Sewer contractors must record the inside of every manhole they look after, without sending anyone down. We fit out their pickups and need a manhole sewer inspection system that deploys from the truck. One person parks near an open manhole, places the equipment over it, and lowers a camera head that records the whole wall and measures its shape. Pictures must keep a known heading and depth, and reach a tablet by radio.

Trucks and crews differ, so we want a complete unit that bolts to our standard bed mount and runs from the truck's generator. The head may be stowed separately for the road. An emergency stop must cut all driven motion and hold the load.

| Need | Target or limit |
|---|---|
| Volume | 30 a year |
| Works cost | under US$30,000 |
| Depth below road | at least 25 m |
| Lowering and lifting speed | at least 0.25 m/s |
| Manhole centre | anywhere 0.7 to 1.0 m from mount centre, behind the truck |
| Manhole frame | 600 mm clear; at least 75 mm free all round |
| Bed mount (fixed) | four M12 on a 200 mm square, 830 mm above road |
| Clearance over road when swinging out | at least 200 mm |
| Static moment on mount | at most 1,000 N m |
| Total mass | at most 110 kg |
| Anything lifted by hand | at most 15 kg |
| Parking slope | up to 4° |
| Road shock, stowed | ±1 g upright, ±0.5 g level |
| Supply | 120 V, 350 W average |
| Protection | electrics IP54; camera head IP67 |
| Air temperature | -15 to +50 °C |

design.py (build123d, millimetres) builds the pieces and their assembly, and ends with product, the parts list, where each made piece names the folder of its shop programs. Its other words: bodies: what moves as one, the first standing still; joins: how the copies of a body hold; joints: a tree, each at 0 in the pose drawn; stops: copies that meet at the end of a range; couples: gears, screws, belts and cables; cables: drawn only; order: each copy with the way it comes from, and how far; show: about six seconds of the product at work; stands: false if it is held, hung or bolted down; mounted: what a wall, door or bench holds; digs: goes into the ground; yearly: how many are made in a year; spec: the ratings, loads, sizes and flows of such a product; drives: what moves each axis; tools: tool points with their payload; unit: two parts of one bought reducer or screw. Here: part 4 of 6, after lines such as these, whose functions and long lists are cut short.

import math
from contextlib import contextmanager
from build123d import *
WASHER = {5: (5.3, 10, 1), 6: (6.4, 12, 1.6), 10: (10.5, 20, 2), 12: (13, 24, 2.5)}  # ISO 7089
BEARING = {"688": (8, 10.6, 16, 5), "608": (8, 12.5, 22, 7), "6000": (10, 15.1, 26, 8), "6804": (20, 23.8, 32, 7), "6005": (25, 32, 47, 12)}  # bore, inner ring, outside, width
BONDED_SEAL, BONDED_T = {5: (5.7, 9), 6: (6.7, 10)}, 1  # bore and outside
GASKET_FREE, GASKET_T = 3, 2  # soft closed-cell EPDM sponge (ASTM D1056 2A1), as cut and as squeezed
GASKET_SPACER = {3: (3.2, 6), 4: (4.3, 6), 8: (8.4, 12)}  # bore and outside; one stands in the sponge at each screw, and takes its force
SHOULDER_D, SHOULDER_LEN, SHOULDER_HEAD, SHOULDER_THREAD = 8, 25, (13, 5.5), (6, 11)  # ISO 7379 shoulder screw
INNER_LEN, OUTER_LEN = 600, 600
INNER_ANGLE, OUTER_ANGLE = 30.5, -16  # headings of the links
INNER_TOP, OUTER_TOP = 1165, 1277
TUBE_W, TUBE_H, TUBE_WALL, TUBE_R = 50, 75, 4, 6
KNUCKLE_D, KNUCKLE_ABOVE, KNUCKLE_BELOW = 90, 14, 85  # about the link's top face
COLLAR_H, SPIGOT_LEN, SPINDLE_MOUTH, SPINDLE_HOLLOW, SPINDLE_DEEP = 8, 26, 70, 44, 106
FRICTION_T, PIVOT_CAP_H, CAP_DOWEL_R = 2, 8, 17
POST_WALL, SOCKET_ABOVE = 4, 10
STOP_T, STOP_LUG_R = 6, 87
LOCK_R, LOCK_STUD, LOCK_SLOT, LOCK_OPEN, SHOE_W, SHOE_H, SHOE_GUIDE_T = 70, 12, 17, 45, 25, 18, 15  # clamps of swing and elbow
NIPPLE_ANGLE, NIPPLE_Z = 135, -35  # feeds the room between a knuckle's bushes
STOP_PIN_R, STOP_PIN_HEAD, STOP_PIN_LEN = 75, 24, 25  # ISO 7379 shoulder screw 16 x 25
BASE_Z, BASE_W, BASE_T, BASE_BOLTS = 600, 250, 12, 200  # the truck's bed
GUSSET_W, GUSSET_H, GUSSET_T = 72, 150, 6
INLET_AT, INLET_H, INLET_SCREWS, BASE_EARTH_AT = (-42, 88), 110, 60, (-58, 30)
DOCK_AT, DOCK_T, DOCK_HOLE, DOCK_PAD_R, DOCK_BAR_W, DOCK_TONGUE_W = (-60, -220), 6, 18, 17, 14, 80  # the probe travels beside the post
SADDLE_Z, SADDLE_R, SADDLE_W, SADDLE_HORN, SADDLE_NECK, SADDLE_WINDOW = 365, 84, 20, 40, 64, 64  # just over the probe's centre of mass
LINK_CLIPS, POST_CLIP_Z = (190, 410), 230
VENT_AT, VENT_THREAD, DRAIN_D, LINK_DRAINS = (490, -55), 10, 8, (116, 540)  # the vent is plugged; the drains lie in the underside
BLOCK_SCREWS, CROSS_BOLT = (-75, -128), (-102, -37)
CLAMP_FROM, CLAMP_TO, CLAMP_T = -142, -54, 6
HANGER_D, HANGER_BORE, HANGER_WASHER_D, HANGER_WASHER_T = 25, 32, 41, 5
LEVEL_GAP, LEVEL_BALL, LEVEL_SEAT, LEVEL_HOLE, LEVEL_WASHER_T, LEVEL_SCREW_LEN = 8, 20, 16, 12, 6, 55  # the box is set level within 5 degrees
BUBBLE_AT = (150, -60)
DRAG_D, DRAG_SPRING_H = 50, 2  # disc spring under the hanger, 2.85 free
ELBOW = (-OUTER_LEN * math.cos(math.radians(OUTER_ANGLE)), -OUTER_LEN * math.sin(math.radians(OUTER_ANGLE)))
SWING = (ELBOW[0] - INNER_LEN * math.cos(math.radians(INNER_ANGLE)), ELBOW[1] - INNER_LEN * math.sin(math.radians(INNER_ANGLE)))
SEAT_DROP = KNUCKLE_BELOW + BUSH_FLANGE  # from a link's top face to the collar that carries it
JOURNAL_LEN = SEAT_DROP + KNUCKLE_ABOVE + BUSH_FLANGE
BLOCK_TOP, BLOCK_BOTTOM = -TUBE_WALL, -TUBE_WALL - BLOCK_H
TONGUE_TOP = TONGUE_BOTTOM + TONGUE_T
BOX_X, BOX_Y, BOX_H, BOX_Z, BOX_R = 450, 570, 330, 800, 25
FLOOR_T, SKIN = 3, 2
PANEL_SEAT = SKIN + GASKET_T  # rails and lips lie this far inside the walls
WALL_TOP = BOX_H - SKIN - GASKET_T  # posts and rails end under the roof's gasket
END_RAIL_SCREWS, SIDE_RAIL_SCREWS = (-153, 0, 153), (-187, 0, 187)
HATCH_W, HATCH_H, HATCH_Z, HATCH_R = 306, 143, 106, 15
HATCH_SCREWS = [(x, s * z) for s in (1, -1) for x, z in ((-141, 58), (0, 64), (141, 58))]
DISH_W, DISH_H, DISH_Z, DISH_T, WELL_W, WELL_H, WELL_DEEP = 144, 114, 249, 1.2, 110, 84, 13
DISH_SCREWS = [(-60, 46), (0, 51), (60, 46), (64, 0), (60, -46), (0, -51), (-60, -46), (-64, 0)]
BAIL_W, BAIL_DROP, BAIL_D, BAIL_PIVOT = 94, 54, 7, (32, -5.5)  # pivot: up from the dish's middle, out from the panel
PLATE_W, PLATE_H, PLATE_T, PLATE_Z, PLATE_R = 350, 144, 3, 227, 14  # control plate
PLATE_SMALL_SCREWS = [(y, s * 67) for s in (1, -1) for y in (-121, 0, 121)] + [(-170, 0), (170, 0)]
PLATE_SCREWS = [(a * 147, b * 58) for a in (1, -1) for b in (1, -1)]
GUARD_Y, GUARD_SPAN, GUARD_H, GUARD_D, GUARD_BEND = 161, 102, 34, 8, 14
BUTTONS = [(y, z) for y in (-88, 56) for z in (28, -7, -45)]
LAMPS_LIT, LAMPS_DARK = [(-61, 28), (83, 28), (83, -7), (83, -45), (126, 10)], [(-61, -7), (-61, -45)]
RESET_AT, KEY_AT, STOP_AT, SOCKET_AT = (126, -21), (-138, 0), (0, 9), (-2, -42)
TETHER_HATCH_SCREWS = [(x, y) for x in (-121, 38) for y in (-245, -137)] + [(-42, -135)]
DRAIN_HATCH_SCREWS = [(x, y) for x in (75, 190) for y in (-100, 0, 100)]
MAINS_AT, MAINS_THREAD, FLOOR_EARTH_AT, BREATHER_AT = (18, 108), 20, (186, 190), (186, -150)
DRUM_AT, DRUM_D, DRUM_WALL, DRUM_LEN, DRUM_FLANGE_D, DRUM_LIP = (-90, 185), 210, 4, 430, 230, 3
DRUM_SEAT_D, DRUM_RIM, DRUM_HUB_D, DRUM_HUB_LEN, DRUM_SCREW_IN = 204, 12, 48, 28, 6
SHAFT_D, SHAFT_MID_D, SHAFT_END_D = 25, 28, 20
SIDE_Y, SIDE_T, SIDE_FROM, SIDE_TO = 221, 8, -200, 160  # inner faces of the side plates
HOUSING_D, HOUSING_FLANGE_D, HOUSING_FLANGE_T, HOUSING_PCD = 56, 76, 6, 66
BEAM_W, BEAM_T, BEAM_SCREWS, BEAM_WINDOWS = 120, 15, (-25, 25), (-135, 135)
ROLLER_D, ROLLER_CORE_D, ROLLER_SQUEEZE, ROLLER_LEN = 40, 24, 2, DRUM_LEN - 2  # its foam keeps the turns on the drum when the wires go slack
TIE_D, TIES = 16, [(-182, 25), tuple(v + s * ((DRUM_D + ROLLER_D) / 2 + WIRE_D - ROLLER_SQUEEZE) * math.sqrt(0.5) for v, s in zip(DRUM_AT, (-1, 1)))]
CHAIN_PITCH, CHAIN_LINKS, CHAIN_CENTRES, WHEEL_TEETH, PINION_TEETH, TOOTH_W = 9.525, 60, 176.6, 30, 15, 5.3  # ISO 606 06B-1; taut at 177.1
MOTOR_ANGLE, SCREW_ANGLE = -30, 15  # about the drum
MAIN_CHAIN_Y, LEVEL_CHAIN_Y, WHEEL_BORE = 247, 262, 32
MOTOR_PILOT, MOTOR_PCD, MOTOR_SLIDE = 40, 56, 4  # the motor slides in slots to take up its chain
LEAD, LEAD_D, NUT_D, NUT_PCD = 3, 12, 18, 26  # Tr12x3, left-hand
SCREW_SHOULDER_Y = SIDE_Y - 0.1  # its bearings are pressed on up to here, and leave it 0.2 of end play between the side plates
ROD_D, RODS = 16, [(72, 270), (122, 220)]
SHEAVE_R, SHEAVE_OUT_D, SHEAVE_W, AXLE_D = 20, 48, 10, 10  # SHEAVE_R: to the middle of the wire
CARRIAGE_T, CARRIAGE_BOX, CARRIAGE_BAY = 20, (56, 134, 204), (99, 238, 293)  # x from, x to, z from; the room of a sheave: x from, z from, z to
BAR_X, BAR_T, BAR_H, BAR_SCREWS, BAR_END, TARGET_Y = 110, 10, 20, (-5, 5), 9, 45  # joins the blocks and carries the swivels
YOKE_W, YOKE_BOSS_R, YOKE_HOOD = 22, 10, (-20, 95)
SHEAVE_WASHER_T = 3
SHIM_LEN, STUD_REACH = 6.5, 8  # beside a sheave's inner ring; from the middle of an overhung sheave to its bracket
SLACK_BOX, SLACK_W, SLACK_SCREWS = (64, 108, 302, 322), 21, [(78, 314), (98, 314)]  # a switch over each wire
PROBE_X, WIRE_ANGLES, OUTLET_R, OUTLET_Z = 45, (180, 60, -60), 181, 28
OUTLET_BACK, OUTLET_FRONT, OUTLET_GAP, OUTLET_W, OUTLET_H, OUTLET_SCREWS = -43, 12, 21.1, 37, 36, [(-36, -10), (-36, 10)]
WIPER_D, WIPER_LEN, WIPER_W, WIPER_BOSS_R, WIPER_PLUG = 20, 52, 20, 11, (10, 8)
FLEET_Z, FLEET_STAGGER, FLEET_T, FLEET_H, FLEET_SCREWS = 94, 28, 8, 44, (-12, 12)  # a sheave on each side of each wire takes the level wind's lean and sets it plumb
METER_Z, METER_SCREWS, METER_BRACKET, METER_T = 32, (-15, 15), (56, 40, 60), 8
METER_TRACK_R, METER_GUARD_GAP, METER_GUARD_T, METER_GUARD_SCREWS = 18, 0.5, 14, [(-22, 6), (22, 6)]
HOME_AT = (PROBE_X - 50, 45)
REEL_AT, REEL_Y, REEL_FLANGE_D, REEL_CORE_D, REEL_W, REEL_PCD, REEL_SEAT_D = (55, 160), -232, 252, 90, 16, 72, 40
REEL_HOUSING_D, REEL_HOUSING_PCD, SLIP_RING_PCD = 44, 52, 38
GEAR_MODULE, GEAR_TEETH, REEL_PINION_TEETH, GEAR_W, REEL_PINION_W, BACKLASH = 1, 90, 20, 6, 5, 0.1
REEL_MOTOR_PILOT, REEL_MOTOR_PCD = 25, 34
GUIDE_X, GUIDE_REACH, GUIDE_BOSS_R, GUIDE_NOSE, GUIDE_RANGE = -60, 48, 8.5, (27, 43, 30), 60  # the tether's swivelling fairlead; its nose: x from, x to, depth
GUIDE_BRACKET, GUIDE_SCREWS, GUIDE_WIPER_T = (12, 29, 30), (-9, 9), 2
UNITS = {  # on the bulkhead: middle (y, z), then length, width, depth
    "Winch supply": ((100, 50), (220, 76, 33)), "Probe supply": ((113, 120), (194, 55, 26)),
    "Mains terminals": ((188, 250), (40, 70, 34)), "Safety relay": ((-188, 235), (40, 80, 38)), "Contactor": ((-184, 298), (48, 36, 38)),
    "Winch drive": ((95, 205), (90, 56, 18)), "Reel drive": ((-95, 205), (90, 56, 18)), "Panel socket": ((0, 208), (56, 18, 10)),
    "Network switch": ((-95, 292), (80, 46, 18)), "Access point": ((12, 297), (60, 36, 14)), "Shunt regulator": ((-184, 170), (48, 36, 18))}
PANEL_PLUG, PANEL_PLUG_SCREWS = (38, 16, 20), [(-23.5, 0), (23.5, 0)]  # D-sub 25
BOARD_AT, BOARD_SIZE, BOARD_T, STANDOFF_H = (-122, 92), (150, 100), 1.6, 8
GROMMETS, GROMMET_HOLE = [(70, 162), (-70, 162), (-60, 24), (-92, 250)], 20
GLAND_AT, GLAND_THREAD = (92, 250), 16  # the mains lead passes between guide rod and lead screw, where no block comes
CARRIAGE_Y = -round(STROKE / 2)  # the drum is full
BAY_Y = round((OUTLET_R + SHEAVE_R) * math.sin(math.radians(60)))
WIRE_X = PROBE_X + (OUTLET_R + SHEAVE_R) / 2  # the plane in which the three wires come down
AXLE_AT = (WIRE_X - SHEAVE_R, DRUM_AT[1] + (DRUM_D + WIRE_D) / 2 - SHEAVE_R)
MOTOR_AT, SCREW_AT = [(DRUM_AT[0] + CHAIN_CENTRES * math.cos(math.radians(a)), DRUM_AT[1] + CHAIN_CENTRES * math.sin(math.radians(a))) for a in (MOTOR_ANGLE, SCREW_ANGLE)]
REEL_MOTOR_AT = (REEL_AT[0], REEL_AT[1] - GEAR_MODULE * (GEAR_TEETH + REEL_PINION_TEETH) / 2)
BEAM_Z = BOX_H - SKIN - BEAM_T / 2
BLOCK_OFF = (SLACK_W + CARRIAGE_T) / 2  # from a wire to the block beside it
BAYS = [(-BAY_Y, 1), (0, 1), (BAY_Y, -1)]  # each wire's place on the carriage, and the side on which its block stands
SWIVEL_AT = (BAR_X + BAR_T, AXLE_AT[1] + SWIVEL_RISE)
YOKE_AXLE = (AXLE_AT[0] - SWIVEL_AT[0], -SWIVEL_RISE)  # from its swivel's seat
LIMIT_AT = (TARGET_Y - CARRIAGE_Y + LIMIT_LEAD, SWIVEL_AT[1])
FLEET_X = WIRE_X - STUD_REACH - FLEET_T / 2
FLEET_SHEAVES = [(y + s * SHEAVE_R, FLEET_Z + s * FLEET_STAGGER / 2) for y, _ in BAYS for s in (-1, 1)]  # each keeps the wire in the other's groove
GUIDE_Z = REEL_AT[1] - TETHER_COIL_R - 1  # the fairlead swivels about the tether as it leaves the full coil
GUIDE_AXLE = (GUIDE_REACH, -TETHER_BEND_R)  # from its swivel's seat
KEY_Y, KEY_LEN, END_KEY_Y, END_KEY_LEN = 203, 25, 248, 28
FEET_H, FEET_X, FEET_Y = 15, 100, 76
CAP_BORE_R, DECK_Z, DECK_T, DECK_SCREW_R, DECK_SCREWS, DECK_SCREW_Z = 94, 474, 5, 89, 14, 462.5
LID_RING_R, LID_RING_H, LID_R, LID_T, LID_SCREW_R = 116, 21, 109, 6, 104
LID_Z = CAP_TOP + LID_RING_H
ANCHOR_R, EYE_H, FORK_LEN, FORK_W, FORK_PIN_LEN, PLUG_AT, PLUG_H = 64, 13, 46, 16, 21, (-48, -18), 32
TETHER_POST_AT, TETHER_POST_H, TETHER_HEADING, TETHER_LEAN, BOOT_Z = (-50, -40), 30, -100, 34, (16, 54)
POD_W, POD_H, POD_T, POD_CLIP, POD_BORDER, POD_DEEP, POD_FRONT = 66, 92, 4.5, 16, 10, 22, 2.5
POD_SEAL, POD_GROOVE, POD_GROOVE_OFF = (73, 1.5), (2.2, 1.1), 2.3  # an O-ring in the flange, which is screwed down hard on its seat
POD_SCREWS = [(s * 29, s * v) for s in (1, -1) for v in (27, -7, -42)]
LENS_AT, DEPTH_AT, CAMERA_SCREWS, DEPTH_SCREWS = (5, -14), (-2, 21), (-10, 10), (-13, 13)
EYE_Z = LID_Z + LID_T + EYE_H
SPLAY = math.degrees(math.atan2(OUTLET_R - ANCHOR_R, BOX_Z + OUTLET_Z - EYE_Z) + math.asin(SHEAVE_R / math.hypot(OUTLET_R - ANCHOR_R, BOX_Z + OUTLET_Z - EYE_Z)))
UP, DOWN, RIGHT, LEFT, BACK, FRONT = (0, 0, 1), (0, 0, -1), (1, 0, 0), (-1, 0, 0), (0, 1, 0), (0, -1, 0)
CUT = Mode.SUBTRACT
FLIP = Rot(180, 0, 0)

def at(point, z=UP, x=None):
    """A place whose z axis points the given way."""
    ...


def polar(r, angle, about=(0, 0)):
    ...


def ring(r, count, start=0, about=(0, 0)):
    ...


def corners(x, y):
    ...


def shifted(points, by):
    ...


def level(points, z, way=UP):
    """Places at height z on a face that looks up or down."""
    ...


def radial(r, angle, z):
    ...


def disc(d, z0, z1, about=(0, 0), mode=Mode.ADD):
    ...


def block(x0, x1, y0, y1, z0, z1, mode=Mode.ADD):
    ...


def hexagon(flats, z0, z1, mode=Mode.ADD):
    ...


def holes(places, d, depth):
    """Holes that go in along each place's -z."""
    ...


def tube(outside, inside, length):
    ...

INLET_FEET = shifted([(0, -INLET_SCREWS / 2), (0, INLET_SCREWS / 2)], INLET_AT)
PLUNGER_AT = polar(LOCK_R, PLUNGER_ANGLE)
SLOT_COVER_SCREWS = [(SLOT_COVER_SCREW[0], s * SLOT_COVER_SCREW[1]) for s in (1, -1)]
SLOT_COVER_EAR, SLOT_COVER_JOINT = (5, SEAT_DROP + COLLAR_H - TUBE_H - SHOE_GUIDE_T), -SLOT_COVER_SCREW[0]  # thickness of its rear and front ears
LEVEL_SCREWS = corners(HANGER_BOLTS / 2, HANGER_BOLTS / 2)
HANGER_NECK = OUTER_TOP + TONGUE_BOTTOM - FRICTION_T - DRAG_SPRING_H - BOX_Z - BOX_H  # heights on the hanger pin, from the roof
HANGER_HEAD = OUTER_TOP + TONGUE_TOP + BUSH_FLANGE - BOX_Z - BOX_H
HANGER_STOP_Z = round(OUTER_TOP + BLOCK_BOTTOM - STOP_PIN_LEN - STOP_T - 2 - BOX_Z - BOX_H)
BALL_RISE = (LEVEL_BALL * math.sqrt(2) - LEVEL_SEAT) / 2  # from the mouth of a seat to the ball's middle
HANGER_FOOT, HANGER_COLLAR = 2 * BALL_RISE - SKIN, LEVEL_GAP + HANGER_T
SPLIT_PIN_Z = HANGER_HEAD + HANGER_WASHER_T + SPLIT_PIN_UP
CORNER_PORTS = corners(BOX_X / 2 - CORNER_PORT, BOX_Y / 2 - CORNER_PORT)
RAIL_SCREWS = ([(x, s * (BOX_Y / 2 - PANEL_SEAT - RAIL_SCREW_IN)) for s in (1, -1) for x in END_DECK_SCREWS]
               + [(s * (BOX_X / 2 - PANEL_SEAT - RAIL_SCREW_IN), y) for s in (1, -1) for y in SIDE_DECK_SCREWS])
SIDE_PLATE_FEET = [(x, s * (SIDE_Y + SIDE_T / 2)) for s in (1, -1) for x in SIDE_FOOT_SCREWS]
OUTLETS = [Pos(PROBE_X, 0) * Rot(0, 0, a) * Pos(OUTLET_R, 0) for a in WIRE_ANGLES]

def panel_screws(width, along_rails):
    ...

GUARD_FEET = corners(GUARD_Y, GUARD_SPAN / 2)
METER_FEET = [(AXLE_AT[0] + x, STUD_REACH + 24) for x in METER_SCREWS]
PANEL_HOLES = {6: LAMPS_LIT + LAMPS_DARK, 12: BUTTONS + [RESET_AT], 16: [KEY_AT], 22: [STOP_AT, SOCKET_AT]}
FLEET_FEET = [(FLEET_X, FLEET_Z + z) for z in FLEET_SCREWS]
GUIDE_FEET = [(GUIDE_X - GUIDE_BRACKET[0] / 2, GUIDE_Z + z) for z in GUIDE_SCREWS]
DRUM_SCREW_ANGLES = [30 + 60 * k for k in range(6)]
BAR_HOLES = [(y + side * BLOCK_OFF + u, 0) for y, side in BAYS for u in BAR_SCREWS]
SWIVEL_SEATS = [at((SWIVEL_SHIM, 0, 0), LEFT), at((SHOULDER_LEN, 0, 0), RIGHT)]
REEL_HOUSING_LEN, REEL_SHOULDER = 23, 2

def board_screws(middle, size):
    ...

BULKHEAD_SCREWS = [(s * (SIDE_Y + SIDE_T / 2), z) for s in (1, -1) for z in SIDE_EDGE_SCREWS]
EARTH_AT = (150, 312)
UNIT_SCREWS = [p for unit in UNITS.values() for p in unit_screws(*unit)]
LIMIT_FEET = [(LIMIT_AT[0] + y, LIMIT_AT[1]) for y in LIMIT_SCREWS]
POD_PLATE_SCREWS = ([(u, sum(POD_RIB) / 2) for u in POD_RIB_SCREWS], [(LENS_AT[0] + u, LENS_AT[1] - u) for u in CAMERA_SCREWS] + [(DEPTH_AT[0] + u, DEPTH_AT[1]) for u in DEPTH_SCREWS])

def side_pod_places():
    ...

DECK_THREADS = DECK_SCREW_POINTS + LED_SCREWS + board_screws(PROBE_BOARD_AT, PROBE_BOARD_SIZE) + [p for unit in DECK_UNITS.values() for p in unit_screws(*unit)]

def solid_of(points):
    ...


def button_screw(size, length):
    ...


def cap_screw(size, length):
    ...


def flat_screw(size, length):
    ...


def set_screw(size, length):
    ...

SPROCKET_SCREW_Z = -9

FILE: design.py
def make_tether_post():
    with BuildPart() as piece:
        hexagon(13, 0, TETHER_POST_H)
        disc(6, -18, 0)
        holes([at((0, 0, TETHER_POST_H))], 6, 20)
    return piece.part


def make_tether_plug():
    return solid_of([(0, 14), (6, 14), (6, 8), (7.5, 8), (7.5, 20), (6, 22), (4.5, PLUG_H), (0, PLUG_H)])


def make_tether_boot():
    return solid_of([(0, BOOT_Z[0]), (7.5, BOOT_Z[0]), (8.5, BOOT_Z[1]), (0, BOOT_Z[1])])


def spacer(length):
    """A hexagon spacer, M3 at both ends: its stud points down."""
    with BuildPart() as piece:
        hexagon(5.5, 0, length)
        disc(3, -4, 0)
        holes([at((0, 0, length))], 3, 6)
    return piece.part


def make_desiccant():
    with BuildPart() as piece:
        with BuildSketch():
            RectangleRounded(40, 24, 6)
        extrude(amount=8)
    return piece.part


def make_earth_lug():
    with BuildPart() as piece:
        disc(8, 0, 1)
        block(-16, 0, -2, 2, 0, 1)
        with Locations(at((-13, 0, 2.2), RIGHT)):
            Cylinder(2.2, 8)
        disc(4.3, 0, 1, mode=CUT)
    return piece.part


def gasket_spacer(size):
    bore, outside = GASKET_SPACER[size]
    return tube(outside, bore, GASKET_T)


def insert(size, length):
    return solid_of([(size / 2, -length), (size / 2 + 0.5, -length), (size / 2 + 0.5, 0), (size / 2, 0)])


# ================================================================ assembly: every copy with its place, body and way in
PLACES, BODIES, JOINS, STEPS = {}, {"base": []}, [], [[]]
SCREW_KINDS = {"Button screw": ("ISO7380", button_screw), "Cap screw": ("ISO4762", cap_screw), "Flat screw": ("ISO10642", flat_screw), "Set screw": ("ISO4026", set_screw),
               "Sealing screw": ("ISO7380", button_screw), "Sealing cap screw": ("ISO4762", cap_screw)}


def axis_of(place, way=UP):
    return [round(v, 5) + 0.0 for v in (place * Pos(*way)).position - place.position]


def point_of(place, point=(0, 0, 0)):
    return [round(v, 3) + 0.0 for v in (place * Pos(*point)).position]


def copies(piece, body, places):
    names = [f"{piece}-{len(PLACES.get(piece, [])) + k + 1}" for k in range(len(places))]
    PLACES.setdefault(piece, []).extend(places)
    BODIES.setdefault(body, []).extend(names)
    return names


def step(names, way=UP, travel=60, **how):
    STEPS[-1].append({"put": names, **(how or {"from": list(way), "travel": travel})})
    return names

def put(piece, body, places, way=UP, travel=60, **how):
    """Adds copies; 'way' is the side that each comes from, in its own axes."""
    places = places if isinstance(places, list) else [places]
    names = copies(piece, body, places)
    for side in dict.fromkeys(tuple(axis_of(p, way)) for p in places):
        step([n for n, p in zip(names, places) if tuple(axis_of(p, way)) == side], side, travel, **how)
    return names


def screws(piece, body, frame, places):
    return put(piece, body, [frame * p for p in places], travel=float(piece.rpartition("x")[2]) + 2)


def join(kind, these, those):
    JOINS.extend([a, b, kind] for a, b in zip(these, those * len(these) if len(those) == 1 else those))


@contextmanager
def group(name, way=UP, travel=60, **how):
    """What is built aside and then put in as one."""
    STEPS.append([])
    yield
    steps = STEPS.pop()
    STEPS[-1].append({"group": name, "steps": steps})
    step(["@" + name], way, travel, **how)


def bearing(name, outer_body, inner_body, place, way=UP, travel=30):
    rings = copies(f"Bearing {name} outer ring", outer_body, [place]), copies(f"Bearing {name} inner ring", inner_body, [place])
    step(rings[0] + rings[1], axis_of(place, way), travel)
    return rings


def unit(parts, place, way=UP, travel=60):
    """The parts of one bought unit, each with its body, go in together."""
    return step([copies(piece, body, [place])[0] for piece, body in parts], axis_of(place, way), travel)


BASE = Pos(*SWING, BASE_Z)
INNER = Pos(*SWING, INNER_TOP) * Rot(0, 0, INNER_ANGLE)
OUTER = Pos(*ELBOW, OUTER_TOP) * Rot(0, 0, OUTER_ANGLE)
HANGER = OUTER * Pos(OUTER_LEN, 0)
BOX = Pos(0, 0, BOX_Z)
ROOF = BOX * Pos(0, 0, BOX_H)
PROBE = Pos(PROBE_X, 0)
CARRIAGE = BOX * Pos(0, CARRIAGE_Y)
BULKHEAD = BOX * at((SIDE_TO + SKIN, 0, 0), RIGHT)
CONTROLS = BOX * at((BOX_X / 2 + GASKET_T + PLATE_T, 0, PLATE_Z), RIGHT)
WALLS = [BOX * Rot(0, 0, turn) * at((0, -half, 0), FRONT) for turn, half in ((0, BOX_Y / 2), (180, BOX_Y / 2), (90, BOX_X / 2), (270, BOX_X / 2))]
WALL_SCREWS = [panel_screws(BOX_X, END_RAIL_SCREWS), panel_screws(BOX_Y, SIDE_RAIL_SCREWS)]
POST_CLIP = BASE * at((0, KNUCKLE_D / 2, BASE_T + POST_CLIP_Z), BACK, UP)
ARM_CLIPS = [link * at((x, TUBE_W / 2, -TUBE_H / 2), BACK, LEFT) for link in (INNER, OUTER) for x in LINK_CLIPS]
DOCK = BASE * Pos(*DOCK_AT)
SADDLE = DOCK * Pos(0, 0, SADDLE_Z) * Rot(0, 0, math.degrees(math.atan2(DOCK_AT[1], DOCK_AT[0])))
FLEET_AXLES = [BOX * at((WIRE_X, *p), RIGHT) for p in FLEET_SHEAVES]
LOCKS = {name: link * Pos(*PLUNGER_AT, -TUBE_H) for name, link in (("swing lock", INNER), ("elbow lock", OUTER))}
CLAMPS = {name: link * Pos(LOCK_R, 0, -SEAT_DROP - COLLAR_H - STOP_T) * FLIP for name, link in (("swing clamp", INNER), ("elbow clamp", OUTER))}


def lean(y):
    """The angle from plumb at which a wire runs from a swivel, y off its line, to the fleet sheave on that side."""
    side = math.copysign(1, y)
    off, drop = abs(y) - SHEAVE_R, SWIVEL_AT[1] - FLEET_Z - side * FLEET_STAGGER / 2
    return -side * math.degrees(math.atan2(off, drop) + math.asin(SHEAVE_R / math.hypot(off, drop)))


LEAN = lean(CARRIAGE_Y)
YOKES = [CARRIAGE * Pos(SWIVEL_AT[0], y, SWIVEL_AT[1]) * Rot(LEAN, 0, 0) for y, _ in BAYS]


def along_y(point, y, way=BACK, turn=0):
    """A place in the box at (x, z) whose axis points along y."""
    return BOX * Pos(point[0], y, point[1]) * Rot(0, -turn, 0) * at((0, 0, 0), way)


def weld_spindle(body, frame, stop, carrier):
    plate = put(stop, body, frame * Pos(0, 0, -COLLAR_H - STOP_T))
    join("weld", plate, carrier)  # TIG fillets, 309L filler between the two steels
    spindle = put("Spindle", body, frame)
    join("weld", spindle, plate)
    join("press", put("Cap dowel", body, frame * Pos(CAP_DOWEL_R, 0, JOURNAL_LEN - 14)), spindle)


def weld_link(body, frame, piece):
    knuckle = put("Knuckle", body, frame)
    link = put(piece, body, frame, RIGHT)
    tab = put("Knuckle tab", body, frame)
    join("weld", link + tab, knuckle)
    join("weld", tab + put("Shoe guide", body, frame * Pos(0, 0, -TUBE_H - SHOE_GUIDE_T), DOWN), link)
    return knuckle, link


def fit_clamp(name, link):
    """The lever draws shoe and washer against the two faces of the slotted plate."""
    put("Clamp shoe", link, CLAMPS[name] * FLIP * Pos(0, 0, STOP_T))
    put("Washer M12", name, CLAMPS[name], UP, 30)
    put("Clamp lever", name, CLAMPS[name] * Pos(0, 0, WASHER[12][2]), UP, 30)


def fit_link(body, frame, knuckle, clips):
    join("press", put("Pivot bush", body, [frame * Pos(0, 0, KNUCKLE_ABOVE), frame * Pos(0, 0, -KNUCKLE_BELOW) * FLIP]), knuckle)
    put("Grease nipple", body, frame * radial(KNUCKLE_D / 2, NIPPLE_ANGLE, NIPPLE_Z), UP, 10)
    put("Cable clip", body, clips)
    screws("Button screw M4x6", body, Pos(), [clip * Pos(0, 0, 1.2) for clip in clips])


def fit_lock(name, body, frame):
    """The covers close round the slotted plate; the plunger pins the folded link to it."""
    plate = frame * Pos(0, 0, -SEAT_DROP - COLLAR_H)
    put("Far slot cover", body, plate, BACK, 110)
    put("Near slot cover", body, plate, FRONT, 110)
    screws("Button screw M4x12", body, plate, level(SLOT_COVER_SCREWS, 0, DOWN))
    screws("Button screw M4x16", body, plate, [at((SLOT_COVER_JOINT, SLOT_COVER_EAR[0], -STOP_T / 2), BACK)])
    put("Lock nut M4", body, plate * at((SLOT_COVER_JOINT, -SLOT_COVER_EAR[0], -STOP_T / 2), FRONT), UP, 10)
    unit([("Index plunger", body), ("Plunger pin", name)], LOCKS[name], UP, 25)


def close_pivot(body, frame):
    """The cap turns with the spindle; its screw and disc spring set the drag that steadies the link while its clamp is open."""
    put("Friction washer", body, frame * Pos(0, 0, JOURNAL_LEN))
    join("glue", [f"Friction washer-{len(PLACES['Friction washer'])}"], put("Pivot cap", body, frame * Pos(0, 0, JOURNAL_LEN + FRICTION_T)))
    put("Disc spring", body, frame * Pos(0, 0, JOURNAL_LEN + FRICTION_T + PIVOT_CAP_H))
    screws("Cap screw M10x25", body, frame, [Pos(0, 0, JOURNAL_LEN + FRICTION_T + PIVOT_CAP_H + 1.55)])


def build_arm():
    plate = put("Base plate", "base", BASE)
    post = put("Post", "base", BASE * Pos(0, 0, BASE_T))
    join("weld", post, plate)
    gussets = put("Gusset", "base", [BASE * Rot(0, 0, 90 * k) * at((KNUCKLE_D / 2, GUSSET_T / 2, BASE_T), FRONT) for k in range(4)], RIGHT)
    join("weld", gussets, plate)
    join("weld", gussets, post)
    # for travel the probe is set down, unpinned from wires and tether, stood in the dock and strapped to its saddle
    join("weld", put("Dock frame", "base", DOCK, FRONT), plate)
    saddle = put("Dock saddle", "base", SADDLE, RIGHT)
    join("weld", saddle, post)
    join("glue", put("Saddle trim", "base", SADDLE, in_place="wound"), saddle)
    join("tie", put("Dock strap", "base", SADDLE, in_place="threaded"), saddle)
    swing_seat, elbow_seat = Pos(*SWING, INNER_TOP - SEAT_DROP), Pos(*ELBOW, OUTER_TOP - SEAT_DROP) * Rot(0, 0, INNER_ANGLE)
    weld_spindle("base", swing_seat, "Swing stop", post)
    for x, y in corners(BASE_BOLTS / 2, BASE_BOLTS / 2):
        for piece, z in (("Washer M12", BASE_T), ("Base bolt", BASE_T + WASHER[12][2])):
            put(piece, "base", BASE * Pos(x, y, z), path=[[0, 0, 60], [x, 0, 0]])
    put("Power inlet", "base", BASE * Pos(*INLET_AT, BASE_T))
    screws("Button screw M4x12", "base", BASE, level(INLET_FEET, BASE_T + 3))
    put("Earth lug", "base", BASE * Pos(*BASE_EARTH_AT, BASE_T) * Rot(0, 0, -90))
    screws("Button screw M4x6", "base", BASE, level([BASE_EARTH_AT], BASE_T + 1))
    put("Cable clip", "base", POST_CLIP)
    screws("Button screw M4x6", "base", POST_CLIP, [Pos(0, 0, 1.2)])
    fit_clamp("swing clamp", "inner link")
    with group("inner link", UP, 130):
        knuckle, link = weld_link("inner link", INNER, "Inner link")
        socket = put("Elbow socket", "inner link", INNER * Pos(INNER_LEN, 0, -TUBE_H - SOCKET_ABOVE), RIGHT)
        join("weld", socket, link)
        weld_spindle("inner link", elbow_seat, "Elbow stop", socket)
        fit_link("inner link", INNER, knuckle, ARM_CLIPS[:2])
        put("Link plug", "inner link", INNER * at((VENT_AT[0], -TUBE_W / 2, VENT_AT[1]), FRONT), UP, 10)
    close_pivot("base", swing_seat)
    fit_lock("swing lock", "inner link", INNER)
    fit_clamp("elbow clamp", "outer link")
    with group("outer link", UP, 130):
        knuckle, link = weld_link("outer link", OUTER, "Outer link")
        fit_link("outer link", OUTER, knuckle, ARM_CLIPS[2:])
        with group("hanger block", axis_of(HANGER, RIGHT), 110):
            hanger_block = put("Hanger block", "outer link", HANGER)
            join("press", put("Hanger bush", "outer link", HANGER * Pos(0, 0, TONGUE_TOP)), hanger_block)
        put("Clamp plate", "outer link", HANGER)
        screws("Button screw M8x25", "outer link", HANGER, level([(x, 0) for x in BLOCK_SCREWS], CLAMP_T))
        screws("Button screw M10x65", "outer link", HANGER, [at((CROSS_BOLT[0], -TUBE_W / 2, CROSS_BOLT[1]), FRONT)])
        put("Lock nut M10", "outer link", HANGER * at((CROSS_BOLT[0], TUBE_W / 2, CROSS_BOLT[1]), BACK))
        put("Stop pin", "outer link", HANGER * Pos(-STOP_PIN_R, 0, BLOCK_BOTTOM) * FLIP)
    close_pivot("inner link", elbow_seat)
    fit_lock("elbow lock", "outer link", OUTER)


def sheave(body, carrier, place, way=UP, travel=30):
    """A sheave with its bearing pressed in on jointing compound, and clipped; its middle is at the place."""
    half = BEARING["6000"][3] / 2
    with group(body, axis_of(place, way), travel):
        wheel = put("Sheave", body, place)
        outer, inner = bearing("6000", body, carrier, place * Pos(0, 0, -half))
        join("press", outer, wheel)
        put("Sheave circlip", body, place * Pos(0, 0, half + 0.05), in_place="opened")
    return wheel, inner


@contextmanager
def on_swivel(piece, body, carrier, frame):
    """A yoke on two bearings and a shoulder screw, which goes along the frame's x axis."""
    seat = frame * at((0, 0, 0), RIGHT)
    put("Swivel shim", carrier, seat, UP, 10)
    with group(body, axis_of(seat), 45):
        yoke = put(piece, body, frame)
        for mouth in SWIVEL_SEATS:
            join("press", bearing("688", body, carrier, frame * mouth * Pos(0, 0, -BEARING["688"][3]))[0], yoke)
        yield yoke
    put("Shoulder screw", carrier, seat, UP, 40)


def overhung_sheave(body, place):
    """A sheave on its sleeve, screwed to the bracket that lies toward the place's -z."""
    half = BEARING["6000"][3] / 2
    put("Sheave sleeve", "box", place, UP, 15)
    wheel, _ = sheave(body, "box", place, UP, 15)
    put("Sheave washer", "box", place * Pos(0, 0, half), UP, 5)
    screws("Button screw M6x25", "box", place, [Pos(0, 0, half + SHEAVE_WASHER_T)])
    return wheel


def build_floor():
    floor = put("Floor", "box", BOX)
    join("press", put("Clinch nut M4", "box", [BOX * p for p in level(TETHER_HATCH_SCREWS + DRAIN_HATCH_SCREWS, FLOOR_T) + level([FLOOR_EARTH_AT], 0, DOWN)]), floor)
    put("Earth lug", "box", BOX * Pos(*FLOOR_EARTH_AT, FLOOR_T) * Rot(0, 0, -90))
    screws("Button screw M4x6", "box", BOX, level([FLOOR_EARTH_AT], FLOOR_T + 1))
    put("Home sensor", "box", BOX * Pos(*HOME_AT) * FLIP)
    put("Sensor nut", "box", BOX * Pos(*HOME_AT, FLOOR_T))
    for k, wall in enumerate(WALLS):
        put("Side rail" if k > 1 else "End rail", "box", wall * at((0, FLOOR_T, -PANEL_SEAT), BACK, RIGHT))
    screws("Button screw M4x8", "box", BOX, level(RAIL_SCREWS, 0, DOWN))
    for k, outlet in enumerate(OUTLETS, 1):
        axle = BOX * outlet * Pos(0, 0, OUTLET_Z)
        with group(f"outlet {k}", UP, 90):
            fork = put("Outlet block", "box", BOX * outlet * Pos(0, 0, FLOOR_T))
            with group(f"wiper {k}", axis_of(axle, RIGHT), 50):
                nozzle = put("Wire wiper" if k > 1 else "Rear wiper", f"wiper {k}", axle * Rot(0, SPLAY, 0))
                join("glue", put("Wiper plug", f"wiper {k}", axle * Rot(0, SPLAY, 0) * Pos(SHEAVE_R, 0, -WIPER_LEN), DOWN, 15), nozzle)
                _, inner = sheave(f"outlet sheave {k}", "box", axle * Rot(0, SPLAY, 0) * at((0, 0, 0), FRONT), (*polar(1, 210), 0), 60)
                put("Sheave shim", "box", [axle * at((0, s * BEARING["6000"][3] / 2, 0), (0, s, 0)) for s in (-1, 1)], UP, 15)
            pin = put("Outlet pin", "box", axle * at((0, 18, 0), FRONT), UP, 40)
            join("press", pin * 2, fork + inner)
        screws("Button screw M5x12", "box", BOX * outlet, level(OUTLET_SCREWS, 0, DOWN))
    put("Membrane vent", "box", BOX * Pos(*BREATHER_AT) * FLIP)  # the electrics' bay breathes through it
    put("Vent nut", "box", BOX * Pos(*BREATHER_AT, FLOOR_T))


def build_drum():
    middle = along_y(DRUM_AT, 0, turn=MOTOR_ANGLE + 180)
    with group("drum", BACK, 40):
        shaft = put("Drum shaft", "drum", middle)
        join("press", put("Drum key", "drum", [middle * Pos(SHAFT_D / 2 - 4, 0, s * KEY_Y) for s in (-1, 1)], RIGHT, 10), shaft)
        put("Drum end", "drum", middle * FLIP * Pos(0, 0, DRUM_LEN / 2), UP, 70)
        drum = put("Drum tube", "drum", middle, UP, 500)
        put("Drum end", "drum", middle * Pos(0, 0, DRUM_LEN / 2), UP, 90)
        screws("Flat screw M4x12", "drum", middle, [radial(DRUM_D / 2, a, s * (DRUM_LEN / 2 - DRUM_SCREW_IN)) for s in (1, -1) for a in DRUM_SCREW_ANGLES])
        put("Drum spacer", "drum", [middle * turn * Pos(0, 0, DRUM_LEN / 2 + DRUM_LIP) for turn in (FLIP, Pos())])
        join("linked", put("Wire coil", "drum", [middle * Pos(0, 0, k * BAY_Y + CARRIAGE_Y) for k in (-1, 0, 1)], in_place="wound"), drum)
    return middle, shaft


def build_carriage():
    """The level wind: three swivelling sheaves on one bar, which the lead screw moves by one wire pitch for each turn of the drum."""
    bar, half = CARRIAGE * at((BAR_X, 0, SWIVEL_AT[1]), RIGHT), BEARING["6000"][3] / 2
    with group("level wind", BACK, 40):
        put("Carriage bar", "carriage", bar)
        for k, (y, side) in enumerate(BAYS, 1):
            with group(f"block {k}", LEFT):  # with the switch that rides on the wire beside it
                put("Carriage block", "carriage", CARRIAGE * at((0, y + side * BLOCK_OFF, 0), FRONT))
                unit([("Slack switch", "carriage"), ("Slack lever", f"slack lever {k}")], CARRIAGE * at((0, y, 0), FRONT), (0, 0, side), 20)
                screws("Button screw M4x35", "carriage", CARRIAGE, [at((x, y + side * (BLOCK_OFF + CARRIAGE_T / 2), z), (0, side, 0)) for x, z in SLACK_SCREWS])
        screws("Button screw M4x20", "carriage", bar, level(BAR_HOLES, BAR_T))
        for k, frame in enumerate(YOKES, 1):
            axle = frame * at((YOKE_AXLE[0], 0, YOKE_AXLE[1]), FRONT)
            with on_swivel("Level yoke", f"level yoke {k}", "carriage", frame) as yoke:
                with group(f"shimmed sheave {k}", axis_of(axle, (*polar(1, 220), 0)), 50):
                    _, inner = sheave(f"level sheave {k}", f"level yoke {k}", axle)
                    put("Yoke shim", f"level yoke {k}", [axle * turn * Pos(0, 0, half) for turn in (Pos(), FLIP)], UP, 10)
                join("press", put("Yoke pin", f"level yoke {k}", axle * Pos(0, 0, -YOKE_W / 2), UP, 25) * 2, yoke + inner)
        put("Shoulder screw", "carriage", bar * Pos(TARGET_Y, 0, BAR_T), UP, 15)  # its head passes the limit sensor at 1.5
        nut = Pos(0, CARRIAGE_Y) * along_y(SCREW_AT, BLOCK_OFF - BAY_Y - CARRIAGE_T / 2, FRONT)
        put("Lead nut", "carriage", nut)
        screws("Cap screw M3x16", "carriage", nut, level(ring(NUT_PCD / 2, 4, 45), 5))
        screw = put("Lead screw", "lead screw", along_y(SCREW_AT, 0, turn=SCREW_ANGLE), UP, 400)
        for s in (-1, 1):  # on the bench, with the screw's other end on the anvil
            join("press", bearing("608", "box", "lead screw", along_y(SCREW_AT, s * SCREW_SHOULDER_Y, (0, s, 0)), UP, 50)[1], screw)
        put("Guide rod", "box", [along_y(rod, -SIDE_Y) for rod in RODS], UP, 400)


def build_fleet_sheaves():
    with group("fleet sheaves", RIGHT):
        put("Fleet bracket", "box", BOX * at((FLEET_X, 0, FLEET_Z), RIGHT))
        for k, axle in enumerate(FLEET_AXLES, 1):
            overhung_sheave(f"fleet sheave {k}", axle)


def build_fairlead():
    """The tether runs off the bottom of its coil, over a roller, and down through a wiper."""
    axle = FAIRLEAD * at((GUIDE_AXLE[0], 0, GUIDE_AXLE[1]), BACK)
    with group("tether fairlead", FRONT):
        put("Guide bracket", "box", BOX * Pos(GUIDE_FEET[0][0], -SIDE_Y - SIDE_T, GUIDE_Z))
        with on_swivel("Tether guide", "fairlead", "box", FAIRLEAD) as guide:
            join("glue", put("Tether wiper", "fairlead", FAIRLEAD * Pos(0, 0, -GUIDE_NOSE[2] - GUIDE_WIPER_T), DOWN, 10), guide)
        step(copies("Tether roller", "tether roller", [axle]), RIGHT, 40)
        put("Shoulder screw", "fairlead", axle * Pos(0, 0, -SHOULDER_LEN / 2), UP, 40)
        put("Lock nut M6", "fairlead", axle * Pos(0, 0, -SHOULDER_LEN / 2) * FLIP, UP, 15)
    screws("Button screw M4x16", "box", Pos(), [along_y(p, -SIDE_Y) for p in GUIDE_FEET])


def fit_side_plate(piece, s):
    """A side plate with the drum's bearing; s is the sign of its y."""
    out = (0, s, 0)
    put(piece, "box", BOX * at((0, s * (SIDE_Y + SIDE_T / 2) + SIDE_T / 2, 0), FRONT))
    seat = along_y(DRUM_AT, s * SIDE_Y, out)
    with group(f"{piece} housing".lower(), out, 30):
        housing = put("Bearing housing", "box", seat)
        outer, drum_ring = bearing("6005", "box", "drum", seat, DOWN)
        join("press", outer, housing)
    screws("Button screw M4x12", "box", seat, level(ring(HOUSING_PCD / 2, 4, 45), SIDE_T + HOUSING_FLANGE_T))
    return drum_ring


def side_screws(s):
    screws("Button screw M6x20", "box", Pos(), [along_y(p, s * (SIDE_Y + SIDE_T), (0, s, 0)) for p in TIES + RODS + [(x, BEAM_Z) for x in BEAM_SCREWS]])
    screws("Button screw M4x16", "box", Pos(), [along_y(p, s * (SIDE_Y + SIDE_T), (0, s, 0)) for p in FLEET_FEET])


def build_reel_drive():
    motor = along_y(REEL_MOTOR_AT, -SIDE_Y, FRONT)
    with group("reel drive", BACK, 30):
        pinion = along_y(REEL_MOTOR_AT, REEL_Y, FRONT, 90 + 180 / REEL_PINION_TEETH)
        step(copies("Reel gearhead", "box", [motor]) + copies("Reel motor", "box", [motor]) + copies("Reel brake", "box", [motor])
             + copies("Reel output", "reel pinion", [pinion * Pos(0, 0, REEL_Y + SIDE_Y)]), FRONT)
        put("Reel pinion", "reel pinion", pinion)
        screws("Set screw M3x4", "reel pinion", pinion, [radial(7, 0, -4)])
    screws("Button screw M4x16", "box", motor, level(ring(REEL_MOTOR_PCD / 2, 4, 45), SIDE_T))
    seat = along_y(REEL_AT, -SIDE_Y - SIDE_T) * Rot(0, 0, 180)
    with group("reel housing", BACK, 30):
        housing, inners = put("Reel housing", "box", seat), []
        for k in range(2):
            outer, inner = bearing("6804", "box", "reel", seat * Pos(0, 0, REEL_SHOULDER + k * BEARING["6804"][3]))
            join("press", outer, housing)
            inners += inner
    screws("Button screw M4x12", "box", seat, level(ring(REEL_HOUSING_PCD / 2, 3, 90), 0, DOWN))
    return seat, inners


def build_reel(seat, inners):
    reel, top = along_y(REEL_AT, REEL_Y, FRONT, -90), GEAR_W + SKIN + REEL_W
    with group("reel", FRONT, 40):
        hub = put("Reel hub", "reel", reel)
        put("Reel flange", "reel", reel * Pos(0, 0, GEAR_W), DOWN)
        put("Reel gear", "reel", reel, DOWN)
        screws("Flat screw M4x16", "reel", reel, level(ring(REEL_PCD / 2, 4, 22.5), 0, DOWN))
        put("Tether coil", "reel", reel * Pos(0, 0, GEAR_W + SKIN + 0.5))
        put("Reel flange", "reel", reel * Pos(0, 0, top))
        put("Hub cover", "reel", reel * Pos(0, 0, top + SKIN))
        screws("Button screw M4x12", "reel", reel, level(ring(REEL_PCD / 2, 4, 67.5), top + 2 * SKIN))
    join("press", inners, hub)
    put("Circlip", "reel", reel * Pos(0, 0, -20.35), in_place="opened")
    put("Reel spacer", "box", seat * Pos(0, 0, REEL_SHOULDER + 2 * BEARING["6804"][3]), UP, 15)
    end = seat * Pos(0, 0, REEL_HOUSING_LEN)
    join("glue", unit([("Slip ring", "box"), ("Slip ring rotor", "reel")], end)[1:], hub)  # bedded in silicone, which takes up the run-out
    screws("Button screw M3x8", "box", end, level(ring(SLIP_RING_PCD / 2, 3, 30), 2.5))


def build_winch():
    with group("winch", UP, 340):
        drum_rings = fit_side_plate("Reel plate", -1)
        build_fairlead()
        reel_seat, reel_rings = build_reel_drive()
        middle, shaft = build_drum()
        build_carriage()
        unit([("Roller core", "pressure roller"), ("Roller cover", "pressure roller")], along_y(TIES[1], -ROLLER_LEN / 2, turn=135), RIGHT, 40)
        put("Tie rod", "box", [along_y(tie, -SIDE_Y) for tie in TIES], UP, 450)
        put("Top beam", "box", BOX * Pos(0, 0, BEAM_Z))
        build_fleet_sheaves()
        side_screws(-1)
        build_reel(reel_seat, reel_rings)
        motor = along_y(MOTOR_AT, SIDE_Y)
        with group("drive side", BACK, 260):
            drum_ring = fit_side_plate("Drive plate", 1)
            step([copies(f"Winch {part}", "box", [motor])[0] for part in ("gearhead", "motor", "brake", "encoder")]
                 + copies("Winch output", "motor shaft", [along_y(MOTOR_AT, SIDE_Y, turn=MOTOR_ANGLE)]), FRONT)
            put("Washer M5", "box", [motor * p for p in level(ring(MOTOR_PCD / 2, 4, 45), SIDE_T)], UP, 10)
            screws("Cap screw M5x20", "box", motor, level(ring(MOTOR_PCD / 2, 4, 45), SIDE_T + WASHER[5][2]))
        side_screws(1)
        join("press", drum_rings + drum_ring, shaft)
        join("press", put("Sprocket key", "drum", middle * Pos(SHAFT_END_D / 2 - 3.5, 0, END_KEY_Y), path=[axis_of(middle, (5, 0, 0)), [0, 40, 0]]), shaft)
        with group("drum sprockets", BACK, 40):
            hub = put("Sprocket hub", "drum", middle)
            join("weld", put("Drum sprocket", "drum", middle * Pos(0, 0, MAIN_CHAIN_Y), DOWN, 30) + put("Level wind pinion", "drum", middle * Pos(0, 0, LEVEL_CHAIN_Y), UP, 20), hub)
        for seat in (middle * Pos(0, 0, LEVEL_CHAIN_Y + TOOTH_W / 2), middle * FLIP * Pos(0, 0, SIDE_Y + BEARING["6005"][3])):
            put("Shaft washer", "drum", seat)
            screws("Button screw M6x12", "drum", seat, [Pos(0, 0, 3)])
        for piece, body, place, seat in (("Motor sprocket", "motor shaft", along_y(MOTOR_AT, MAIN_CHAIN_Y, turn=MOTOR_ANGLE), 9),
                                         ("Lead screw sprocket", "lead screw", along_y(SCREW_AT, LEVEL_CHAIN_Y, turn=SCREW_ANGLE), 4)):
            put(piece, body, place)
            put("Set screw M4x6", body, place * radial(seat + 6, 0, SPROCKET_SCREW_Z), UP, 20)
        put("Chain", "box", [along_y(DRUM_AT, MAIN_CHAIN_Y, turn=MOTOR_ANGLE), along_y(SCREW_AT, LEVEL_CHAIN_Y, turn=SCREW_ANGLE + 180)], in_place="opened")
    screws("Button screw M4x12", "box", BOX, level(SIDE_PLATE_FEET, 0, DOWN))


def build_bulkhead():
    with group("bulkhead", RIGHT, 10, path=[[6, 0, 0], [0, 0, 340]]):
        sheet = put("Bulkhead", "box", BULKHEAD * Pos(0, 0, -SKIN))
        posts = board_screws(BOARD_AT, BOARD_SIZE)
        join("press", put("Board standoff", "box", [BULKHEAD * p for p in level(posts, -SKIN)]), sheet)
        join("press", put("Clinch nut M3", "box", [BULKHEAD * p for p in level(UNIT_SCREWS, -SKIN, DOWN) + level(LIMIT_FEET, 0)])
             + put("Clinch nut M4", "box", BULKHEAD * at((*EARTH_AT, -SKIN), DOWN)), sheet)
        join("glue", put("Bay seal", "box", BULKHEAD * Pos(0, 0, -SKIN), in_place="wound"), sheet)
        put("Grommet", "box", [BULKHEAD * p for p in level(GROMMETS, -SKIN)], UP, 10)
        put("Mains gland", "box", BULKHEAD * at((*GLAND_AT, -SKIN), DOWN), UP, 10)
        put("Gland nut", "box", BULKHEAD * Pos(*GLAND_AT), UP, 10)
        for name, (middle, size) in UNITS.items():
            put(name, "box", BULKHEAD * Pos(*middle))
        screws("Button screw M3x6", "box", BULKHEAD, level(UNIT_SCREWS, 2))
        put("Control board", "box", BULKHEAD * Pos(*BOARD_AT, STANDOFF_H - SKIN))
        screws("Button screw M3x6", "box", BULKHEAD, level(posts, STANDOFF_H - SKIN + BOARD_T))
        put("Limit sensor", "box", BULKHEAD * at((*LIMIT_AT, -SKIN), DOWN))
        screws("Button screw M3x8", "box", BULKHEAD, level(LIMIT_FEET, -SKIN - 4, DOWN))
        put("Earth lug", "box", BULKHEAD * Pos(*EARTH_AT))
        screws("Button screw M4x6", "box", BULKHEAD, level([EARTH_AT], 1))
    screws("Button screw M4x8", "box", BULKHEAD, level(BULKHEAD_SCREWS, 0))


def build_hatches():
    with group("drain hatch", DOWN, 70):
        put("Drain hatch", "box", BOX * Pos(0, 0, -SKIN))
        axle, bracket = along_y((AXLE_AT[0], METER_Z), 0, FRONT), along_y((AXLE_AT[0], 0), STUD_REACH, FRONT)
        with group("payout meter"):
            put("Meter bracket", "box", BOX * Pos(AXLE_AT[0], STUD_REACH))
            magnets = put("Magnet ring", "measuring sheave", axle * Pos(0, 0, -SHEAVE_W / 2) * FLIP, DOWN, 10)
            join("glue", magnets, overhung_sheave("measuring sheave", axle))
            put("Payout encoder", "box", axle * Pos(0, METER_TRACK_R, -STUD_REACH - METER_T) * FLIP, UP, 15)
            put("Meter guard", "box", bracket, UP, 20)
            screws("Button screw M3x20", "box", bracket, level(METER_GUARD_SCREWS, METER_GUARD_T))
        screws("Button screw M4x8", "box", BOX, level(METER_FEET, -SKIN, DOWN))
    put("Tether hatch", "box", BOX * Pos(0, 0, -SKIN), DOWN)
    screws("Button screw M4x8", "box", BOX, level(TETHER_HATCH_SCREWS + DRAIN_HATCH_SCREWS, -SKIN, DOWN))


def build_controls():
    socket = BULKHEAD * Pos(*UNITS["Panel socket"][0], UNITS["Panel socket"][1][2])  # in the middle of the front wall's opening
    put("Panel plug", "box", socket, UP, 80)
    screws("Button screw M3x8", "box", socket, level(PANEL_PLUG_SCREWS, 2))
    put("Control gasket", "box", CONTROLS * Pos(0, 0, -PLATE_T - GASKET_T))
    for size, points in ((3, PLATE_SMALL_SCREWS), (4, PLATE_SCREWS)):
        put(f"Gasket spacer M{size}", "box", [CONTROLS * p for p in level(points, -PLATE_T - GASKET_T)], UP, 10)
    with group("controls", RIGHT):
        put("Control plate", "box", CONTROLS * Pos(0, 0, -PLATE_T))
        put("Guard", "box", [CONTROLS * Pos(s * GUARD_Y, 0) * Rot(0, 0, 90) for s in (-1, 1)])
        screws("Button screw M4x8", "box", CONTROLS, level(GUARD_FEET, -PLATE_T, DOWN))
        for piece, points in (("Push button", BUTTONS), ("Reset button", [RESET_AT]), ("Lamp", LAMPS_LIT), ("Fault lamp", LAMPS_DARK), ("Key switch", [KEY_AT]), ("Antenna socket", [SOCKET_AT])):
            put(piece, "box", [CONTROLS * p for p in level(points, 0)], UP, 40)
        unit([("Emergency stop switch", "box"), ("Emergency stop mushroom", "box")], CONTROLS * Pos(*STOP_AT))
        for size, points in PANEL_HOLES.items():
            put(f"Panel nut M{size}", "box", [CONTROLS * p for p in level(points, -PLATE_T, DOWN)], UP, 40)
    screws("Sealing screw M3x10", "box", CONTROLS, level(PLATE_SMALL_SCREWS, 0))
    screws("Sealing screw M4x10", "box", CONTROLS, level(PLATE_SCREWS, 0))
    put("Antenna", "box", CONTROLS * Pos(*SOCKET_AT))

def build_hanger():
    """The box hangs on four screws round a ball. Turned in opposite pairs they tilt it until the bubble is centred, and then
    lock it; it is drawn level, and the setting is no joint, simplified. The nuts on their ends keep them from coming out."""
    put("Levelling ball", "box", ROOF * Pos(0, 0, BALL_RISE - SKIN))
    with group("hanger"):
        plate = put("Hanger plate", "box", ROOF * Pos(0, 0, LEVEL_GAP))
        pin = put("Hanger pin", "box", ROOF)
        join("weld", plate + put("Hanger stop", "box", ROOF * Pos(0, 0, HANGER_STOP_Z) * Rot(0, 0, 180)), pin)
        put("Spherical washer", "box", [ROOF * p for p in level(LEVEL_SCREWS, HANGER_COLLAR)], UP, 10)
    put("Levelling screw", "box", [ROOF * p for p in level(LEVEL_SCREWS, HANGER_COLLAR + LEVEL_WASHER_T)])
    for x, y in LEVEL_SCREWS:  # over the drum, before the back wall goes on
        put("Lock nut M8", "box", ROOF * at((x, y, HANGER_COLLAR + LEVEL_WASHER_T - LEVEL_SCREW_LEN + 10), DOWN), path=[[0, 0, -11], [0, 0.4 * y, 0], [0, 0, 9], [-330, 0, 0]])
    join("glue", put("Bubble level", "box", ROOF * Pos(*BUBBLE_AT)), ["Roof-1"])


def build_walls():
    put("Corner post", "box", [BOX * Pos(x, y, FLOOR_T) * Rot(0, 0, 180 + 90 * k) for k, (x, y) in enumerate(corners(BOX_X / 2, BOX_Y / 2))], UP, 340)
    put("Leg", "box", [BOX * p for p in level(CORNER_PORTS, 0)], DOWN)
    put("Cap screw M8x30", "box", [BOX * p for p in level(CORNER_PORTS, -10, DOWN)], UP, 75)
    with group("roof"):
        put("Roof", "box", ROOF * Pos(0, 0, -SKIN))
        put("Roof gasket", "box", ROOF * Pos(0, 0, -SKIN - GASKET_FREE), DOWN)
        for size, points in ((4, RAIL_SCREWS), (8, CORNER_PORTS)):
            put(f"Gasket spacer M{size}", "box", [ROOF * p for p in level(points, -SKIN, DOWN)], UP, 10)
        for k, wall in enumerate(WALLS):
            put("Side rail" if k > 1 else "End rail", "box", wall * at((0, WALL_TOP, -PANEL_SEAT), FRONT, LEFT))
        screws("Sealing screw M4x10", "box", ROOF, level(RAIL_SCREWS, 0))
        put("Mains socket", "box", ROOF * Pos(*MAINS_AT))  # its lead is led through the gland before the roof is lowered
        put("Socket nut", "box", ROOF * Pos(*MAINS_AT, -SKIN) * FLIP)
    screws("Button screw M8x16", "box", ROOF, level(CORNER_PORTS, 0))
    build_hanger()
    for k, wall in enumerate(WALLS):
        put("Side gasket" if k > 1 else "End gasket", "box", wall * Pos(0, 0, -PANEL_SEAT))
        put("Gasket spacer M4", "box", [wall * p for p in level(WALL_SCREWS[k > 1], -PANEL_SEAT)], UP, 10)
    for k, wall in enumerate(WALLS[:2], 1):
        dish = wall * Pos(0, DISH_Z)
        with group(f"end wall {k}", axis_of(wall)):
            panel = put("End panel", "box", wall * Pos(0, 0, -SKIN))
            join("press", put("Clinch nut M4", "box", [wall * p for p in level(shifted(HATCH_SCREWS, (0, HATCH_Z)) + shifted(DISH_SCREWS, (0, DISH_Z)), -SKIN, DOWN)]), panel)
            pivot = dish * Pos(0, *BAIL_PIVOT)
            step(copies("Handle dish", "box", [dish]) + copies("Handle bail", f"handle {k}", [pivot])
                 + copies("Handle grip", f"handle {k}", [pivot * at((6 - BAIL_W / 2, -BAIL_DROP, 0), RIGHT)]), axis_of(wall))
            screws("Button screw M4x6", "box", dish, level(DISH_SCREWS, DISH_T))
        screws("Button screw M4x10", "box", wall, level(WALL_SCREWS[0], 0))
        put("End hatch", "box", wall * Pos(0, HATCH_Z))
        screws("Button screw M4x6", "box", wall * Pos(0, HATCH_Z), level(HATCH_SCREWS, 1.5))
    with group("front wall", RIGHT):
        panel = put("Front panel", "box", WALLS[2] * Pos(0, 0, -SKIN))
        for size, points in ((3, PLATE_SMALL_SCREWS), (4, PLATE_SCREWS)):
            join("press", put(f"Clinch nut M{size}", "box", [CONTROLS * p for p in level(points, -PLATE_T - PANEL_SEAT, DOWN)]), panel)
    put("Back panel", "box", WALLS[3] * Pos(0, 0, -SKIN))
    for wall, screw in zip(WALLS[2:], ("Sealing screw M4x10", "Button screw M4x10")):
        screws(screw, "box", wall, level(WALL_SCREWS[1], 0))


def build_box():
    with group("winch box", DOWN, 120):
        build_floor()
        build_winch()
        build_bulkhead()
        build_hatches()
        build_walls()
        build_controls()
        put("Hanger spring", "box", ROOF * Pos(0, 0, HANGER_NECK))
        put("Hanger friction washer", "box", ROOF * Pos(0, 0, HANGER_NECK + DRAG_SPRING_H))
    put("Hanger washer", "box", ROOF * Pos(0, 0, HANGER_HEAD))
    put("Castle nut", "box", ROOF * Pos(0, 0, HANGER_HEAD + HANGER_WASHER_T))
    join("linked", put("Split pin", "box", ROOF * at((0, 0, SPLIT_PIN_Z), BACK, UP), in_place="opened"), ["Hanger pin-1"])
    put("Mains plug", "box", ROOF * Pos(*MAINS_AT), UP, 12)


def build_pod(pod, screw):
    """A camera and a depth sensor behind their windows, screwed into a wall."""
    back, number = pod * Pos(0, 0, POD_T - POD_DEEP), PODS.index(pod) + 1
    with group(f"pod {number}", axis_of(pod), 40):
        shell = put("Sensor pod", "probe", pod)
        put("Pod seal", "probe", pod * Pos(0, 0, POD_GROOVE[1] / 2), DOWN, 25)
        for pane in ("Depth window", "Camera window"):
            join("glue", put(pane, "probe", pod * Pos(0, 0, POD_T - POD_FRONT), DOWN, 25), shell)
        with group(f"sensors {number}", axis_of(pod, DOWN), 25):
            put("Sensor plate", "probe", back * Pos(0, 0, -SKIN))
            put("Camera", "probe", back * Pos(*LENS_AT))
            put("Depth sensor", "probe", back * Pos(*DEPTH_AT))
            screws("Button screw M2.5x6", "probe", back, level(POD_PLATE_SCREWS[1], -SKIN, DOWN))
        screws("Button screw M2.5x6", "probe", back, level(POD_PLATE_SCREWS[0], -SKIN, DOWN))
    screws(screw, "probe", pod, level(POD_SCREWS, POD_T))


SOLE, LID, DECK = PROBE * Pos(0, 0, FEET_H), PROBE * Pos(0, 0, LID_Z), PROBE * Pos(0, 0, DECK_Z)
PODS = [PROBE * p for p in side_pod_places()] + [SOLE * FLIP, LID * Pos(0, 0, LID_T)]
FORKS = [PROBE * Rot(0, 0, a) * Pos(ANCHOR_R, 0, EYE_Z) * Rot(0, SPLAY, 0) for a in WIRE_ANGLES]
TETHER_POST = LID * Pos(*TETHER_POST_AT, LID_T + BONDED_T) * Rot(0, 0, TETHER_HEADING)
TETHER_FORK = TETHER_POST * Pos(0, 0, TETHER_POST_H + EYE_H - BONDED_T) * Rot(0, TETHER_LEAN, 0)
BOOT = Vector(point_of(TETHER_FORK, (0, 0, BOOT_Z[1])))
